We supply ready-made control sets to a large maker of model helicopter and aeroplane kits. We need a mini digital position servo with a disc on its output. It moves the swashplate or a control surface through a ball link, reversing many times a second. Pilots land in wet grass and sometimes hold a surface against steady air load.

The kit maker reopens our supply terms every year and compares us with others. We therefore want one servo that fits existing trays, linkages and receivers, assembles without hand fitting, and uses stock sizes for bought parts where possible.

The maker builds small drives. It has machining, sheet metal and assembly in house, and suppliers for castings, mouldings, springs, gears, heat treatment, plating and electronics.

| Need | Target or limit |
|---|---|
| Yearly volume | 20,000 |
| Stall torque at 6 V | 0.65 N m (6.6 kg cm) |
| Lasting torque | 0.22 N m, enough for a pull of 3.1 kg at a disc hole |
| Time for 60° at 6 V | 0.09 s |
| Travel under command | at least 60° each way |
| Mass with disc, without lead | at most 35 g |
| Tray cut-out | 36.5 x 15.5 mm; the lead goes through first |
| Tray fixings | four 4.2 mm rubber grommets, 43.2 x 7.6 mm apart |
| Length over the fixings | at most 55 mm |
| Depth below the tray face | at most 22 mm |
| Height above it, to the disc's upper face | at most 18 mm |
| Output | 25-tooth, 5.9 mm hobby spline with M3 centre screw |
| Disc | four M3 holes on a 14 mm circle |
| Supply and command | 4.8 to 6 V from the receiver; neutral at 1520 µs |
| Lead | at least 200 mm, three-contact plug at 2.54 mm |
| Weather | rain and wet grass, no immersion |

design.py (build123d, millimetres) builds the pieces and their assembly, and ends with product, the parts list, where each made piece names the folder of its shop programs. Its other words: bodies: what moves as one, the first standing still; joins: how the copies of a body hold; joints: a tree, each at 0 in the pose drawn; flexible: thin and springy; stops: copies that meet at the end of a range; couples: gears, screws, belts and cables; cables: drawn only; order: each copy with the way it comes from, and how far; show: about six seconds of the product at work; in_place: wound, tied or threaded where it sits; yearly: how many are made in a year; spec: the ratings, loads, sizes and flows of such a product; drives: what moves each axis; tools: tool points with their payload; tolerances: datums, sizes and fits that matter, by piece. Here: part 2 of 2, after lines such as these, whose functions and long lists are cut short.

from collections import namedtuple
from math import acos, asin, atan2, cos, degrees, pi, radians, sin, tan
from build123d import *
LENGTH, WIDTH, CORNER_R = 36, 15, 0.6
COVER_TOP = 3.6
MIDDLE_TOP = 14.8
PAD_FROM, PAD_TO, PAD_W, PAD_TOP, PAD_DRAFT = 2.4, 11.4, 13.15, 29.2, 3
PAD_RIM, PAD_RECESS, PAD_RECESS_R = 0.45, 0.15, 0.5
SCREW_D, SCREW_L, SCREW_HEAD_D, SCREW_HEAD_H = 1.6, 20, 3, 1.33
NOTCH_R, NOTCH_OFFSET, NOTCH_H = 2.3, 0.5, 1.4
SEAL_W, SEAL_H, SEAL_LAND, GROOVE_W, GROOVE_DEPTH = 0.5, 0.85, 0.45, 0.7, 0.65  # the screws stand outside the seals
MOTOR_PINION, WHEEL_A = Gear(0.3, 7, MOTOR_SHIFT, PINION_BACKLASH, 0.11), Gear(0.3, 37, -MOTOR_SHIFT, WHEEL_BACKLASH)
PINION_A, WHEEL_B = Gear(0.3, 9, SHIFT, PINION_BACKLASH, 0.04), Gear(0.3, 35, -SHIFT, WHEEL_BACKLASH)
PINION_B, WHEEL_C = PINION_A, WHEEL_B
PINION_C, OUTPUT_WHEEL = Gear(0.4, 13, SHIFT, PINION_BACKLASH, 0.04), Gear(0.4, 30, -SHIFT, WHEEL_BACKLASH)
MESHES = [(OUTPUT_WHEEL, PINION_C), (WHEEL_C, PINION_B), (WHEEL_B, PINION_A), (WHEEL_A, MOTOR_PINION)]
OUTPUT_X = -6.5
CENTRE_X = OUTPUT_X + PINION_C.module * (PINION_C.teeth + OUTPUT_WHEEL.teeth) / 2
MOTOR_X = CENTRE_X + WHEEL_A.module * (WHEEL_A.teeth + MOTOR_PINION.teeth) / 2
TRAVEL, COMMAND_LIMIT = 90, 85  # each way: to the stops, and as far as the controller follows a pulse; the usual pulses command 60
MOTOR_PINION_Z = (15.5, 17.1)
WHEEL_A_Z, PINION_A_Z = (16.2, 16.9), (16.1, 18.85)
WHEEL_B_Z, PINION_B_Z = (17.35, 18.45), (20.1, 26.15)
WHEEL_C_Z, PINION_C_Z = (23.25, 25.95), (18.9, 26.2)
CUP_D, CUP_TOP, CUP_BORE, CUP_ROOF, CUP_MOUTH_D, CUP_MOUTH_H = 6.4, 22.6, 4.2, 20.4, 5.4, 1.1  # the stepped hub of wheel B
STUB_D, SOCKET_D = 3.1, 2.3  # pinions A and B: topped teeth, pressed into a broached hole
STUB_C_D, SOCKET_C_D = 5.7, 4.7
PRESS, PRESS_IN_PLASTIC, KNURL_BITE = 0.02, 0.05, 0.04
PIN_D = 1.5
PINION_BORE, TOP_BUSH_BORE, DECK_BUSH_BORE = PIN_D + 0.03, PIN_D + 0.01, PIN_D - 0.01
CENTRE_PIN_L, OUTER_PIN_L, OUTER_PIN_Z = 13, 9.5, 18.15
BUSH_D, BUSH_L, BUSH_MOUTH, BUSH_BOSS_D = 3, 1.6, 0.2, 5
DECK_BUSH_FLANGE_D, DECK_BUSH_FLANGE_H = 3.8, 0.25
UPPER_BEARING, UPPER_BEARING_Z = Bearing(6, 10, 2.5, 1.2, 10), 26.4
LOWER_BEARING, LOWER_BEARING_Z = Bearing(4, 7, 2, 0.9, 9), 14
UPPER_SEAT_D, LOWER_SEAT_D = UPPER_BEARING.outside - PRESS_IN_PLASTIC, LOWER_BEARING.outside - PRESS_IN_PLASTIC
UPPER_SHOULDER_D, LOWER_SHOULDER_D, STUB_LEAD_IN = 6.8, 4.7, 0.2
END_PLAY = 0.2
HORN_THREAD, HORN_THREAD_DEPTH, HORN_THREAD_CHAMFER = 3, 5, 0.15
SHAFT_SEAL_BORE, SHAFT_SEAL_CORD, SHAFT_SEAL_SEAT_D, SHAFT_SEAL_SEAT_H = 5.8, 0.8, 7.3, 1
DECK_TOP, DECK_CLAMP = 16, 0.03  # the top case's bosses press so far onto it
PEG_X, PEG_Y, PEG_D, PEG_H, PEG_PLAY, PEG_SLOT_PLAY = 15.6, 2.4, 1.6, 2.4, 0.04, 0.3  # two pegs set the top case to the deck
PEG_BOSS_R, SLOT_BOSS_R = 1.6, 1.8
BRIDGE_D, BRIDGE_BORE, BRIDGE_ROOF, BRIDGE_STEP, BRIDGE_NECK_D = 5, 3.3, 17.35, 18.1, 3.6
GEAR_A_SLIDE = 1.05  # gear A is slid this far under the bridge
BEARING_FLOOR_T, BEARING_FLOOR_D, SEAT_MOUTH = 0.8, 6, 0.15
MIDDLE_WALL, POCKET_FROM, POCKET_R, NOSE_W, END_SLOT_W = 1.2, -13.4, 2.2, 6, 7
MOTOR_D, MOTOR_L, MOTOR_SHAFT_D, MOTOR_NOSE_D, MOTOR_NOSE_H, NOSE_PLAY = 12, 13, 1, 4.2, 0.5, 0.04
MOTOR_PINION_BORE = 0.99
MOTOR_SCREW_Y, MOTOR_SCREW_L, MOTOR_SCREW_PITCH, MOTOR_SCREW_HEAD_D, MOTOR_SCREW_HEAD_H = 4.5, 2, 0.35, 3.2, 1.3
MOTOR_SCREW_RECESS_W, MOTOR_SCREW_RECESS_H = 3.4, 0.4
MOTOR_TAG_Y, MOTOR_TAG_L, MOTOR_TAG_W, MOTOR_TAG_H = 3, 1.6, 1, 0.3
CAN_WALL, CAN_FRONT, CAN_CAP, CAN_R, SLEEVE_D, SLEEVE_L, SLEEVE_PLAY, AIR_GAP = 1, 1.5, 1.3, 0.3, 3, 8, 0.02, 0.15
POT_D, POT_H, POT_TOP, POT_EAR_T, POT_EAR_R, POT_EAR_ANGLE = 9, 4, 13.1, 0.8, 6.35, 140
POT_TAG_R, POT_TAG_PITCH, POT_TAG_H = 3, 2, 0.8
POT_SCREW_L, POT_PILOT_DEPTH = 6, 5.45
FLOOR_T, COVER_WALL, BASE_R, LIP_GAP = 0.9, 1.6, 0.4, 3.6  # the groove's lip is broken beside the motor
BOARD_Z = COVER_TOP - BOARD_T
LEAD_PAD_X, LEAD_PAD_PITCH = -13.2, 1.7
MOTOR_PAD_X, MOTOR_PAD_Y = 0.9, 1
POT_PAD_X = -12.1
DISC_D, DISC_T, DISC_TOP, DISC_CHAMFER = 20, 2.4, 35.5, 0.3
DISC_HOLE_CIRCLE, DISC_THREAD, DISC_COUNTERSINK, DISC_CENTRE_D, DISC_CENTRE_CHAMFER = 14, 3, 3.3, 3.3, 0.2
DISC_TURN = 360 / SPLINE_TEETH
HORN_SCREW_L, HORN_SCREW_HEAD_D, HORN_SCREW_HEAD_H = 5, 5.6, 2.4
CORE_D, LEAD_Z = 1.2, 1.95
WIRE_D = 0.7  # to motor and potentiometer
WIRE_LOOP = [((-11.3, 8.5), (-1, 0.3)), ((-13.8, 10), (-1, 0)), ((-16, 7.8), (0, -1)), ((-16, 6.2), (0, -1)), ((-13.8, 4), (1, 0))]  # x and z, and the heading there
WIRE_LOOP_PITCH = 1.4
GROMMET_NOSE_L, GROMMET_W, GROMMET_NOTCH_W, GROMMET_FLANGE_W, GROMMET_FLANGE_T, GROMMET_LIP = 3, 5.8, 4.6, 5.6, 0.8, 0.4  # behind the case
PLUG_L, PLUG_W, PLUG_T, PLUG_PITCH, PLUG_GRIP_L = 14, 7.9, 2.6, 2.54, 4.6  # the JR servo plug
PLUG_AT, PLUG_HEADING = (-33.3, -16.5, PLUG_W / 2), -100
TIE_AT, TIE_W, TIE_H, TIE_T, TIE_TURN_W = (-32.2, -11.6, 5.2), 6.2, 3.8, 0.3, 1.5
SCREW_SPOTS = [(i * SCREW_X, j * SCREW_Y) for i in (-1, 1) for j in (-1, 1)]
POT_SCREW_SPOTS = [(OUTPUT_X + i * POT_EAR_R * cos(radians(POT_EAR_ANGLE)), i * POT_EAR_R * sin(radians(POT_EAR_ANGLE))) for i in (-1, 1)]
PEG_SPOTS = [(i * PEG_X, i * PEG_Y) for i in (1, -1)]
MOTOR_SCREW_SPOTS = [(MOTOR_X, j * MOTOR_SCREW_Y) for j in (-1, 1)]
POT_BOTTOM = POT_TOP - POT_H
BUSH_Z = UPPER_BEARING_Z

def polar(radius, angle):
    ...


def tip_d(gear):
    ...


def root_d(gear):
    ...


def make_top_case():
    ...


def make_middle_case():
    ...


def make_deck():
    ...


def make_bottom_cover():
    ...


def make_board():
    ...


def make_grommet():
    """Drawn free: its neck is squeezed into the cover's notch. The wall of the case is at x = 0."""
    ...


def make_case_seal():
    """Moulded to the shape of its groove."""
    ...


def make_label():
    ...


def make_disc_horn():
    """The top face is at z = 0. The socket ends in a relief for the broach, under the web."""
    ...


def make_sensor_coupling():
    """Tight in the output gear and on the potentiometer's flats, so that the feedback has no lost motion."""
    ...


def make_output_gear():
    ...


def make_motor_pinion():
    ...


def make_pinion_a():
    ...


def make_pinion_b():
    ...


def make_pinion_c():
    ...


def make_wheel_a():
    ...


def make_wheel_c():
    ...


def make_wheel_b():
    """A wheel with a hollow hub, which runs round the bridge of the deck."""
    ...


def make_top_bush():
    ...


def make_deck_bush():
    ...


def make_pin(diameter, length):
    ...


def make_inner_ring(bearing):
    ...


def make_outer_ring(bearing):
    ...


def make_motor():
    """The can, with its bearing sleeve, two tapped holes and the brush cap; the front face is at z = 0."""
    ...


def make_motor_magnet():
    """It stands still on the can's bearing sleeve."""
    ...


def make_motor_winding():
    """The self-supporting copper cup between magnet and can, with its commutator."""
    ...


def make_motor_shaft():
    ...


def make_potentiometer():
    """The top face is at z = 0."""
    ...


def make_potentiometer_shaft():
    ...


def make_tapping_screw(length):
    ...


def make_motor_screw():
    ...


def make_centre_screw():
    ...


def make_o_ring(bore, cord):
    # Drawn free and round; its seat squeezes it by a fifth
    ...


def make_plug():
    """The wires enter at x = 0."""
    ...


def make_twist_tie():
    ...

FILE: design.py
def gear_turns():
    """The angles of gear C, gear B, gear A and the motor at which all teeth mesh with the output at neutral."""
    turns = [0]
    for k, (wheel, driver) in enumerate(MESHES):
        right_hand = wheel if k == 2 else driver  # the one that lies further along +x
        turns.append((180 * (1 - right_hand.teeth % 2) - turns[-1] * wheel.teeth) / driver.teeth)
    return turns[1:]


# Its way: x, y, z of its middle core, and its twist (0: flat, orange on the left; 90: on edge, orange on top)
HANK = [(-21.4, 0, LEAD_Z, 0), (-23.6, 0, 2.4, -15), (-26, -1, 3.3, -80), (-27.8, -3.9, 4.5, -155), (-29.2, -7.6, 5.1, -225), (-29.8, -11.6, 5.2, -270),
        (-30.1, -16.4, 6, -270), (-30.6, -22, 6.6, -270), (-31.8, -28, 6.6, -270), (-34.4, -32.6, 5.6, -270), (-38.8, -33.6, 4.8, -270), (-40.6, -29.4, 4.8, -270),
        (-38.4, -23.4, 5, -270), (-36, -17.4, 5.2, -270), (-34.6, -11.6, 5.2, -270), (-34.9, -7.2, 3.9, -270), (-36.9, -3.2, 2.4, -270), (-39.3, 2, 1.8, -270),
        (-37.6, 7.6, 1.8, -270), (-32.2, 9.2, 1.8, -270), (-28.2, 5.6, 1.8, -270), (-28.2, 0.8, 1.8, -270), (-30.1, -4.6, 2.7, -270), (-31, -11.6, 5.2, -270),
        (-31.3, -16.4, 4.6, -270), (-31.8, -22, 4.2, -270), (-32.6, -27.4, 3.2, -270), (-35, -31.6, 2, -270), (-38.4, -32.2, 1.8, -270), (-39.4, -29, 1.8, -270),
        (-37.6, -23.4, 1.9, -270), (-35.5, -17.4, 2.6, -270), (-33.4, -11.6, 5.2, -270), (-33.7, -7, 3.9, -270), (-35.8, -2.7, 2.4, -270), (-38.1, 2.1, 1.8, -270),
        (-36.8, 6.7, 1.8, -270), (-32.6, 8, 1.8, -270), (-29.3, 5.2, 1.8, -270), (-29.4, 1, 1.8, -270), (-31.2, -4.2, 2.7, -270), (-32.2, -11.6, 5.2, -270)]


def lead_core(side):
    """One core from its pad under the board to the plug: side 1 is orange, 0 red and -1 brown."""
    points = [Vector(LEAD_PAD_X, -side * LEAD_PAD_PITCH, BOARD_Z - CORE_D / 2), Vector(-LENGTH / 2 + COVER_WALL + GROMMET_FLANGE_T, -side * CORE_D, LEAD_Z)]
    middle = [Vector(p[:3]) for p in HANK]
    for k, (*_, twist) in enumerate(HANK):
        ahead = middle[min(k + 1, len(HANK) - 1)] - middle[max(k - 1, 0)]
        left = Vector(-ahead.Y, ahead.X, 0).normalized()
        points.append(middle[k] + (left * cos(radians(twist)) + Vector(0, 0, sin(radians(twist)))) * side * CORE_D)
    into_plug = Vector(*polar(1, radians(PLUG_HEADING)))
    points.append(Vector(PLUG_AT) + Vector(0, 0, side * PLUG_PITCH))
    ways = [Vector(-1, 0, 0)] * 3 + [(b - a).normalized() for a, b in zip(points[2:], points[4:])] + [into_plug]
    points.append(points[-1] + into_plug * 2)
    return [["case", list(p), list(way)] for p, way in zip(points, [*ways, into_plug])]


def motor_wire(side):
    y, under_motor = side * MOTOR_TAG_Y, FLOOR_T + WIRE_D / 2 + 0.1
    return [["case", [MOTOR_X - MOTOR_TAG_L / 2, y, under_motor], [-1, 0, 0]], ["case", [MOTOR_X - 4.4, y, under_motor], [-1, 0, 0]],
            ["case", [MOTOR_PAD_X, side * MOTOR_PAD_Y, BOARD_Z - WIRE_D / 2], [-1, -0.5 * side, 0.3]]]


def pot_wire(side):
    """It loops through the nose of the pocket, so that the board can be swung out."""
    tag_z, pad_z = POT_BOTTOM - POT_TAG_H + WIRE_D / 4, COVER_TOP + WIRE_D / 2
    way = [((OUTPUT_X - POT_TAG_R, tag_z), (-1, 0)), *WIRE_LOOP, ((POT_PAD_X, pad_z), (1, 0))]
    return [["case", [x, side * (WIRE_LOOP_PITCH if x < POCKET_FROM else POT_TAG_PITCH), z], [along, 0, up]] for (x, z), (along, up) in way]


if __name__ == "__main__":
    turn_c, turn_b, turn_a, turn_motor = gear_turns()
    at_output, at_a, at_b, at_c = Location((OUTPUT_X, 0, 0)), Location((CENTRE_X, 0, 0), turn_a), Location((MOTOR_X, 0, 0), turn_b), Location((CENTRE_X, 0, 0), turn_c)
    head_down = Rot(180, 0, 0)
    case_screw, pot_screw = make_tapping_screw(SCREW_L), make_tapping_screw(POT_SCREW_L)
    case_seal, motor_screw = make_case_seal(), make_motor_screw()
    assembly = Compound(children=[
        Location((0, 0, COVER_TOP)) * make_middle_case(),  # Middle case-1
        Location() * make_top_case(),  # Top case-1
        Location() * make_bottom_cover(),  # Bottom cover-1
        Location() * make_deck(),  # Deck-1
        Location(((PAD_FROM + PAD_TO) / 2, 0, PAD_TOP - PAD_RECESS)) * make_label(),  # Label-1
        Location((OUTPUT_X, 0, DISC_TOP), DISC_TURN) * make_disc_horn(),  # Disc horn-1
        Location((OUTPUT_X, 0, DISC_TOP)) * make_centre_screw(),  # Centre screw-1
        at_output * make_output_gear(),  # Output gear-1
        Location((OUTPUT_X, 0, LOWER_BEARING_Z)) * make_sensor_coupling(),  # Sensor coupling-1
        at_c * make_pinion_c(),  # Pinion C-1
        at_c * make_wheel_c(),  # Wheel C-1
        at_b * make_pinion_b(),  # Pinion B-1
        at_b * make_wheel_b(),  # Wheel B-1
        at_a * make_pinion_a(),  # Pinion A-1
        at_a * make_wheel_a(),  # Wheel A-1
        Location((MOTOR_X, 0, 0), turn_motor) * make_motor_pinion(),  # Motor pinion-1
        Location((CENTRE_X, 0, MIDDLE_TOP)) * make_pin(PIN_D, CENTRE_PIN_L),  # Centre pin-1
        Location((MOTOR_X, 0, OUTER_PIN_Z)) * make_pin(PIN_D, OUTER_PIN_L),  # Outer pin-1
        Location((CENTRE_X, 0, MIDDLE_TOP)) * make_deck_bush(),  # Deck bush-1
        *[Location((x, 0, BUSH_Z)) * make_top_bush() for x in (CENTRE_X, MOTOR_X)],  # Top bush
        Location((OUTPUT_X, 0, UPPER_BEARING_Z)) * make_outer_ring(UPPER_BEARING),  # Upper bearing outer ring-1
        Location((OUTPUT_X, 0, UPPER_BEARING_Z)) * make_inner_ring(UPPER_BEARING),  # Upper bearing inner ring-1
        Location((OUTPUT_X, 0, LOWER_BEARING_Z)) * make_outer_ring(LOWER_BEARING),  # Lower bearing outer ring-1
        Location((OUTPUT_X, 0, LOWER_BEARING_Z)) * make_inner_ring(LOWER_BEARING),  # Lower bearing inner ring-1
        Location((MOTOR_X, 0, MIDDLE_TOP)) * make_motor(),  # Motor-1
        Location((MOTOR_X, 0, MIDDLE_TOP)) * make_motor_magnet(),  # Motor magnet-1
        Location((MOTOR_X, 0, MIDDLE_TOP)) * make_motor_winding(),  # Motor winding-1
        Location((MOTOR_X, 0, MIDDLE_TOP)) * make_motor_shaft(),  # Motor shaft-1
        *[Location((x, y, DECK_TOP - MOTOR_SCREW_RECESS_H)) * motor_screw for x, y in MOTOR_SCREW_SPOTS],  # Motor screw
        Location((OUTPUT_X, 0, POT_TOP)) * make_potentiometer(),  # Potentiometer-1
        Location((OUTPUT_X, 0, POT_TOP)) * make_potentiometer_shaft(),  # Potentiometer shaft-1
        *[Location((x, y, POT_BOTTOM)) * head_down * pot_screw for x, y in POT_SCREW_SPOTS],  # Potentiometer screw
        Location((0, 0, BOARD_Z)) * make_board(),  # Board-1
        Location((-LENGTH / 2, 0, FLOOR_T)) * make_grommet(),  # Grommet-1
        Location((OUTPUT_X, 0, UPPER_BEARING_Z + UPPER_BEARING.width + SHAFT_SEAL_SEAT_H - SHAFT_SEAL_CORD / 2)) * make_o_ring(SHAFT_SEAL_BORE, SHAFT_SEAL_CORD),  # Shaft seal-1
        *[Location((0, 0, z)) * case_seal for z in (MIDDLE_TOP + GROOVE_DEPTH / 2, COVER_TOP - GROOVE_DEPTH / 2)],  # Case seal
        *[Location((x, y, NOTCH_H)) * head_down * case_screw for x, y in SCREW_SPOTS],  # Case screw
        Location(PLUG_AT, PLUG_HEADING) * make_plug(),  # Plug-1
        Location(TIE_AT) * make_twist_tie(),  # Twist tie-1
    ])

ABOVE, BELOW = [0, 0, 1], [0, 0, -1]
STALL_TORQUE = 0.65
SEAT_BAND, BEARING_SEAT_BAND, SEAT_POSITION, STACK_PLACE = [-0.035, 0.035], [-PRESS_IN_PLASTIC, PRESS_IN_PLASTIC], 0.05, 0.05  # moulded
JOURNAL_BAND, LENGTH_PLACE = [-0.005, 0.005], 0.02  # turned
MOTOR_NAME = "coreless DC motor 12 x 13, shaft 1, tapped face, N42SH magnet, 6 V, 21500 rpm, 6.2 mN m and 2.45 A at stall"
POT_NAME = "servo potentiometer 9 mm, 5k linear, 220 degrees, shaft 2 with two flats"
UPPER_BEARING_NAME, LOWER_BEARING_NAME = "ball bearing MR106, 6 x 10 x 2.5", "ball bearing MR74, 4 x 7 x 2"
CASE_PLASTIC = {"material": "PA6-GF30", "finish": "#3a3d42 plastic"}
GEAR_ALLOY = {"material": "aluminium 7075-T6", "finish": "#8d8c86 anodised aluminium"}
PINION_STEEL = {"material": "alloy steel 42CrMo4", "finish": "steel"}
BRASS = {"material": "brass C360", "finish": "brass"}
HARD_STEEL = {"material": "bearing steel 100Cr6", "finish": "steel"}
NITRILE = {"material": "rubber NBR", "finish": "black rubber"}

product = {
    "name": "Digital coreless metal gear servo with disc horn",
    "yearly": 20000,
    "pieces": {
        "Middle case": {"folder": "middle_case", "material": "aluminium 6061-T6", "finish": "#b02a38 anodised aluminium"},
        "Top case": {"folder": "top_case", **CASE_PLASTIC},
        "Bottom cover": {"folder": "bottom_cover", **CASE_PLASTIC},
        "Deck": {"folder": "deck", **CASE_PLASTIC},
        "Label": {"folder": "label", "material": "PET", "finish": "#f2e4de plastic"},
        "Disc horn": {"folder": "disc_horn", "material": "aluminium 6061-T6", "finish": "#e8cc22 anodised aluminium"},
        "Output gear": {"folder": "output_gear", **GEAR_ALLOY, "finish": "aluminium"},  # bright on its masked spline and seats; the teeth are hard anodised grey
        "Wheel A": {"folder": "wheel_a", **GEAR_ALLOY},
        "Wheel B": {"folder": "wheel_b", **GEAR_ALLOY},
        "Wheel C": {"folder": "wheel_c", **GEAR_ALLOY},
        "Pinion A": {"folder": "pinion_a", **PINION_STEEL},
        "Pinion B": {"folder": "pinion_b", **PINION_STEEL},
        "Pinion C": {"folder": "pinion_c", **PINION_STEEL},
        "Motor pinion": {"folder": "motor_pinion", **BRASS},
        "Deck bush": {"folder": "deck_bush", **BRASS},
        "Top bush": {"folder": "top_bush", **BRASS},
        "Board": {"folder": "board", "material": "FR4", "finish": "green plastic"},
        "Grommet": {"folder": "grommet", **NITRILE},
        "Case seal": {"folder": "case_seal", "material": "silicone", "finish": "black rubber"},
        "Sensor coupling": {"folder": "sensor_coupling", "material": "PA6", "finish": "white plastic"},
        "Centre pin": {"bought": f"hardened ground pin {PIN_D} x {CENTRE_PIN_L}, 60 HRC", **HARD_STEEL, "grams": 0.18},
        "Outer pin": {"bought": f"hardened ground pin {PIN_D} x {OUTER_PIN_L}, 60 HRC", **HARD_STEEL, "grams": 0.13},
        "Upper bearing outer ring": {"bought": UPPER_BEARING_NAME, **HARD_STEEL, "grams": 0.38},
        "Upper bearing inner ring": {"bought": UPPER_BEARING_NAME, **HARD_STEEL, "grams": 0.18},
        "Lower bearing outer ring": {"bought": LOWER_BEARING_NAME, **HARD_STEEL, "grams": 0.16},
        "Lower bearing inner ring": {"bought": LOWER_BEARING_NAME, **HARD_STEEL, "grams": 0.07},
        "Motor": {"bought": MOTOR_NAME, "material": "steel, nickel plated", "finish": "nickel", "grams": 4.3,
                  "threads": [{"male": False, "d": SCREW_D, "pitch": MOTOR_SCREW_PITCH, "from": [0, y, 0], "to": [0, y, -CAN_FRONT]} for _, y in MOTOR_SCREW_SPOTS]},
        "Motor magnet": {"bought": MOTOR_NAME, "material": "NdFeB, nickel plated", "finish": "nickel", "grams": 2.5},
        "Motor winding": {"bought": MOTOR_NAME, "material": "copper", "finish": "copper", "grams": 1},
        "Motor shaft": {"bought": MOTOR_NAME, "material": "stainless steel", "finish": "steel", "grams": 0.08},
        "Motor screw": {"bought": f"ISO7045 M{SCREW_D}x{MOTOR_SCREW_L}"},
        "Centre screw": {"bought": f"ISO7045 M{HORN_THREAD}x{HORN_SCREW_L}"},
        "Potentiometer": {"bought": POT_NAME, "material": "PBT-GF30", "finish": "black plastic", "grams": 0.55},
        "Potentiometer shaft": {"bought": POT_NAME, "material": "stainless steel", "finish": "steel", "grams": 0.15},
        "Potentiometer screw": {"bought": f"TAPPING {SCREW_D}x{POT_SCREW_L}"},
        "Case screw": {"bought": f"TAPPING {SCREW_D}x{SCREW_L}"},
        "Shaft seal": {"bought": f"O-ring {SHAFT_SEAL_BORE} x {SHAFT_SEAL_CORD}, NBR", **NITRILE},
        "Plug": {"bought": "JR servo plug, 3 crimp contacts at 2.54 mm, 3 A", "material": "PA6", "finish": "black plastic", "grams": 0.5},
        "Twist tie": {"bought": "twist tie 4 x 80, soft wire in gold film", "material": "PET", "finish": "gold", "grams": 0.1, "flexible": True},
    },
    "bodies": {
        "case": ["Middle case-1"],
        "output": ["Output gear-1", "Sensor coupling-1", "Disc horn-1", "Centre screw-1", "Upper bearing inner ring-1", "Lower bearing inner ring-1", "Potentiometer shaft-1"],
        "gear C": ["Pinion C-1", "Wheel C-1"],
        "gear B": ["Pinion B-1", "Wheel B-1"],
        "gear A": ["Pinion A-1", "Wheel A-1"],
        "rotor": ["Motor shaft-1", "Motor winding-1", "Motor pinion-1"],
    },
    "joins": [
        *[[f"Pinion {g}-1", f"Wheel {g}-1", "press"] for g in "ABC"],
        ["Motor pinion-1", "Motor shaft-1", "press"],
        ["Sensor coupling-1", "Output gear-1", "press"],
        ["Potentiometer shaft-1", "Sensor coupling-1", "press"],
        ["Disc horn-1", "Output gear-1", "rests"],  # it slides onto the spline by hand, and the centre screw clamps it to the shaft's end
        ["Upper bearing inner ring-1", "Output gear-1", "press"],  # a push fit, size on size
        ["Lower bearing inner ring-1", "Output gear-1", "press"],  # a push fit, size on size
        ["Upper bearing outer ring-1", "Top case-1", "press"],
        ["Lower bearing outer ring-1", "Deck-1", "press"],
        ["Top bush-1", "Top case-1", "press"],
        ["Top bush-2", "Top case-1", "press"],
        ["Deck bush-1", "Deck-1", "press"],
        ["Centre pin-1", "Deck bush-1", "press"],
        ["Deck-1", "Outer pin-1", "overmould"],
        ["Motor-1", "Middle case-1", "glue"],
        ["Label-1", "Top case-1", "glue"],
    ],
    "joints": [
        {"name": "output", "type": "hinge", "on": "case", "moves": "output", "at": [OUTPUT_X, 0, UPPER_BEARING_Z], "axis": ABOVE, "range": [-TRAVEL, TRAVEL]},
        {"name": "gear C", "type": "hinge", "on": "case", "moves": "gear C", "at": [CENTRE_X, 0, WHEEL_C_Z[0]], "axis": ABOVE},
        {"name": "gear B", "type": "hinge", "on": "case", "moves": "gear B", "at": [MOTOR_X, 0, CUP_TOP], "axis": ABOVE},
        {"name": "gear A", "type": "hinge", "on": "case", "moves": "gear A", "at": [CENTRE_X, 0, WHEEL_A_Z[1]], "axis": ABOVE},
        {"name": "rotor", "type": "hinge", "on": "case", "moves": "rotor", "at": [MOTOR_X, 0, MIDDLE_TOP], "axis": ABOVE},
    ],
    "stops": [{"joint": "output", "at": end, "between": ["Output gear-1", "Deck-1"]} for end in (-TRAVEL, TRAVEL)],
    "couples": [
        {"follows": "gear C", "drive": "output", "ratio": -OUTPUT_WHEEL.teeth / PINION_C.teeth, "between": ["Pinion C-1", "Output gear-1"]},
        {"follows": "gear B", "drive": "gear C", "ratio": -WHEEL_C.teeth / PINION_B.teeth, "between": ["Pinion B-1", "Wheel C-1"]},
        {"follows": "gear A", "drive": "gear B", "ratio": -WHEEL_B.teeth / PINION_A.teeth, "between": ["Pinion A-1", "Wheel B-1"]},
        {"follows": "rotor", "drive": "gear A", "ratio": -WHEEL_A.teeth / MOTOR_PINION.teeth, "between": ["Motor pinion-1", "Wheel A-1"]},
    ],
    # With the drag of the train it runs at 20500 rpm: 111 rpm at the disc.
    "drives": [{"joint": "output", "by": ["Motor-1", "Motor shaft-1"], "rated": 0.22, "peak": STALL_TORQUE, "speed": 667, "brake": False}],
    "tools": [{"on": "Disc horn-1", "at": [OUTPUT_X + DISC_HOLE_CIRCLE / 2 * cos(radians(DISC_TURN)), DISC_HOLE_CIRCLE / 2 * sin(radians(DISC_TURN)), DISC_TOP], "payload_kg": 3.1}],
    # Supply: 4.8 to 6 V, 2.23 A at stall, from the receiver by the red and brown cores to J1; it feeds the bridge and the regulator.
    # The controller reads a shunt, holds the current to 2.5 A and brakes before it reverses, so the plug's 3 A is never reached.
    # At stall it cuts the drive to a third after about a second.
    # 3.3 V, 10 mA, from the regulator: controller and potentiometer.
    # Command: the orange core, 1520 us at neutral, to the controller's timer input.
    # Motor: two wires from the bridge at J2. Potentiometer: three wires to RV1, the wiper to the controller's converter.
    "cables": [
        *[{"d": CORE_D, "finish": f"{colour} plastic", "through": lead_core(side)} for side, colour in ((1, "#f2a51e"), (0, "#d8342c"), (-1, "#5c3533"))],
        *[{"d": WIRE_D, "finish": f"{colour} plastic", "through": motor_wire(side)} for side, colour in ((1, "red"), (-1, "black"))],
        *[{"d": WIRE_D, "finish": f"{colour} plastic", "through": pot_wire(side)} for side, colour in ((-1, "red"), (0, "white"), (1, "black"))],
    ],
    # Greasing the teeth, soldering the wires and centring the potentiometer are not listed as steps
    "order": [
        {"group": "motor", "steps": [{"put": ["Motor-1", "Motor magnet-1", "Motor winding-1", "Motor shaft-1"]}, {"put": ["Motor pinion-1"], "from": ABOVE, "travel": 5}]},
        {"group": "deck", "steps": [
            {"put": ["Outer pin-1"]},
            {"put": ["Deck-1"], "from": BELOW, "travel": 8},  # it is moulded round the foot of the pin
            {"put": ["Deck bush-1"], "from": ABOVE, "travel": 8},
            {"put": ["Lower bearing outer ring-1", "Lower bearing inner ring-1"], "from": ABOVE, "travel": 15},
            {"put": ["Potentiometer-1", "Potentiometer shaft-1"], "from": BELOW, "travel": 10},
            {"put": ["Potentiometer screw-1", "Potentiometer screw-2"], "from": BELOW, "travel": 8},
            {"put": ["@motor"], "from": BELOW, "travel": 12},
            {"put": ["Motor screw-1", "Motor screw-2"], "from": ABOVE, "travel": 8}]},
        {"group": "gear A", "steps": [{"put": ["Wheel A-1"]}, {"put": ["Pinion A-1"], "from": ABOVE, "travel": 4}]},
        {"group": "gear B", "steps": [{"put": ["Wheel B-1"]}, {"put": ["Pinion B-1"], "from": ABOVE, "travel": 4}]},
        {"group": "gear C", "steps": [{"put": ["Pinion C-1"]}, {"put": ["Wheel C-1"], "from": ABOVE, "travel": 4}]},
        {"group": "output", "steps": [{"put": ["Output gear-1"]}, {"put": ["Sensor coupling-1"], "from": BELOW, "travel": 6}]},
        {"group": "top", "steps": [
            {"put": ["Top case-1"]},
            {"put": ["Top bush-1", "Top bush-2"], "from": BELOW, "travel": 15},
            {"put": ["Shaft seal-1"], "from": BELOW, "travel": 17},
            {"put": ["Upper bearing outer ring-1", "Upper bearing inner ring-1"], "from": BELOW, "travel": 16}]},
        {"group": "base", "steps": [
            {"put": ["Bottom cover-1"]},
            {"put": ["Grommet-1"], "from": ABOVE, "travel": 6},
            {"put": ["Board-1"], "from": ABOVE, "travel": 6},
            {"put": ["Case seal-2"], "from": ABOVE, "travel": 4}]},
        {"put": ["Middle case-1"]},
        {"put": ["@deck"], "from": ABOVE, "travel": 16},
        {"put": ["@gear A"], "path": [[0, 0, 0.05], [-GEAR_A_SLIDE, 0, 0], [0, 0, 14]]},
        {"put": ["Centre pin-1"], "from": ABOVE, "travel": 15},
        {"put": ["@gear B"], "from": ABOVE, "travel": 12},
        {"put": ["@output"], "from": ABOVE, "travel": 16},
        {"put": ["@gear C"], "from": ABOVE, "travel": 17},
        {"put": ["Case seal-1"], "from": ABOVE, "travel": 22},
        {"put": ["@top"], "from": ABOVE, "travel": 22},
        {"put": ["@base"], "from": BELOW, "travel": 8},
        {"put": [f"Case screw-{k}" for k in (1, 2, 3, 4)], "from": BELOW, "travel": 24},
        {"put": ["Label-1"], "from": ABOVE, "travel": 5},
        {"put": ["Disc horn-1"], "from": ABOVE, "travel": 5},
        {"put": ["Centre screw-1"], "from": ABOVE, "travel": 8},
        {"put": ["Plug-1"], "from": ABOVE, "travel": 10},  # it comes crimped to the lead, which is drawn through the grommet and soldered before the board goes in
        {"put": ["Twist tie-1"], "in_place": "tied"},
    ],
    "show": [{"move": {"output": 60}, "seconds": 1}, {"move": {"output": -60}, "seconds": 1.5}, {"move": {"output": COMMAND_LIMIT}, "seconds": 1.2},
             {"move": {"output": -COMMAND_LIMIT}, "seconds": 1.3}, {"move": {"output": 0}, "seconds": 1}],
    "spec": {
        "grams": 29.4,
        "volts": 6,
        "mates": [["Disc horn-1", f"PCD {DISC_HOLE_CIRCLE}"], ["Output gear-1", f"M{HORN_THREAD}"]],
        "loads": [{"joint": "output", "newton_metres": STALL_TORQUE}],
    },
    # Both mouldings are measured from the centre pin's seat, so that each centre distance has one tolerance.
    # The meshes need closer positions than a mould gives as cut: its core pins are corrected after trial shots.
    # The heights leave gear B and the centre stack 0.25 of end play and the output 0.2, each give or take 0.16 at the worst.
    "tolerances": {
        "Deck": {"general": "ISO 2768-mK", "datums": [[0, 4, MIDDLE_TOP], [CENTRE_X, 0, MIDDLE_TOP + 0.4], [OUTPUT_X, 0, LOWER_BEARING_Z + 1]], "features": [
            {"at": [CENTRE_X, 0, MIDDLE_TOP + 0.4], "d": BUSH_D, "size": SEAT_BAND},
            {"at": [OUTPUT_X, 0, LOWER_BEARING_Z + 1], "d": LOWER_SEAT_D, "size": BEARING_SEAT_BAND, "position": SEAT_POSITION},
            *[{"at": at, "d": seat, "size": SEAT_BAND, "position": SEAT_POSITION} for at, seat in (
                ([MOTOR_X, 0, OUTER_PIN_Z + 1], PIN_D),
                ([MOTOR_X, 0, MIDDLE_TOP + MOTOR_NOSE_H - 0.1], MOTOR_NOSE_D + NOSE_PLAY), *[([x, y, DECK_TOP + 1], PEG_D) for x, y in PEG_SPOTS])],
            *[{"at": at, "place": STACK_PLACE} for at in (
                [OUTPUT_X, BEARING_FLOOR_D / 2 + 0.2, LOWER_BEARING_Z], [CENTRE_X, BUSH_D / 2 + 0.2, PINION_A_Z[0] - DECK_BUSH_FLANGE_H],
                [MOTOR_X, BRIDGE_NECK_D / 2 - 0.4, PINION_B_Z[0]], [PEG_X, 0, DECK_TOP])]]},
        "Top case": {"general": "ISO 2768-mK", "datums": [[0, WIDTH / 2 - SEAL_LAND / 2, MIDDLE_TOP], [CENTRE_X, 0, BUSH_Z + 1], [OUTPUT_X, 0, UPPER_BEARING_Z + 1]], "features": [
            {"at": [CENTRE_X, 0, BUSH_Z + 1], "d": BUSH_D, "size": SEAT_BAND},
            {"at": [OUTPUT_X, 0, UPPER_BEARING_Z + 1], "d": UPPER_SEAT_D, "size": BEARING_SEAT_BAND, "position": SEAT_POSITION},
            *[{"at": at, "d": seat, "size": SEAT_BAND, "position": SEAT_POSITION} for at, seat in (
                ([MOTOR_X, 0, BUSH_Z + 1], BUSH_D), ([PEG_X, PEG_Y, DECK_TOP + 1], PEG_D + PEG_PLAY))],
            *[{"at": at, "place": STACK_PLACE} for at in (
                [OUTPUT_X, UPPER_SEAT_D / 2 - 0.5, UPPER_BEARING_Z + UPPER_BEARING.width], *[[x, BUSH_D / 2 - 0.3, BUSH_Z + BUSH_L] for x in (CENTRE_X, MOTOR_X)],
                [PEG_X, PEG_Y - PEG_BOSS_R + 0.3, DECK_TOP - DECK_CLAMP])]]},
        "Output gear": {"general": "ISO 2768-fH", "datums": [[LOWER_SHOULDER_D / 2 - 0.15, 0, LOWER_BEARING_Z + LOWER_BEARING.width], [UPPER_BEARING.bore / 2, 0, UPPER_BEARING_Z + 1]], "features": [
            *[{"at": [bearing.bore / 2, 0, z + 1], "size": JOURNAL_BAND} for bearing, z in ((UPPER_BEARING, UPPER_BEARING_Z), (LOWER_BEARING, LOWER_BEARING_Z))],
            {"at": [0.2 - UPPER_SHOULDER_D / 2, 0, UPPER_BEARING_Z - END_PLAY], "place": LENGTH_PLACE}]},
        **{name: {"general": "ISO 2768-fH", "datums": [[bore / 2 + 0.2, 0, low]],
                  "features": [{"at": [0, 0, (low + high) / 2], "d": bore, "size": band, "position": 0.03}, {"at": [bore / 2 + 0.2, 0, high], "place": LENGTH_PLACE}]}
           for name, (low, high), bore, band in (
               ("Pinion A", PINION_A_Z, PINION_BORE, "JS9"), ("Pinion B", PINION_B_Z, PINION_BORE, "JS9"), ("Pinion C", PINION_C_Z, PINION_BORE, "JS9"),
               ("Motor pinion", MOTOR_PINION_Z, MOTOR_PINION_BORE, "JS7"), ("Top bush", (0, BUSH_L), TOP_BUSH_BORE, "JS7"),
               ("Deck bush", (0, PINION_A_Z[0] - MIDDLE_TOP), DECK_BUSH_BORE, "JS7"))},
        # The wheels are hobbed on their sockets, which lie true to the teeth.
        **{name: {"general": "ISO 2768-fH", "datums": [[root_d(gear) / 2 - 0.5, 0, low], [tip_d(gear) / 2, 0, (low + high) / 2]],
                  "features": [{"at": [0, 0, socket_top - 0.3], "d": stub - PRESS, "size": "JS8", "position": 0.03}]}
           for name, gear, (low, high), stub, socket_top in (
               ("Wheel A", WHEEL_A, WHEEL_A_Z, STUB_D, WHEEL_A_Z[1]), ("Wheel B", WHEEL_B, WHEEL_B_Z, STUB_D, CUP_TOP), ("Wheel C", WHEEL_C, WHEEL_C_Z, STUB_C_D, WHEEL_C_Z[1]))},
    },
}
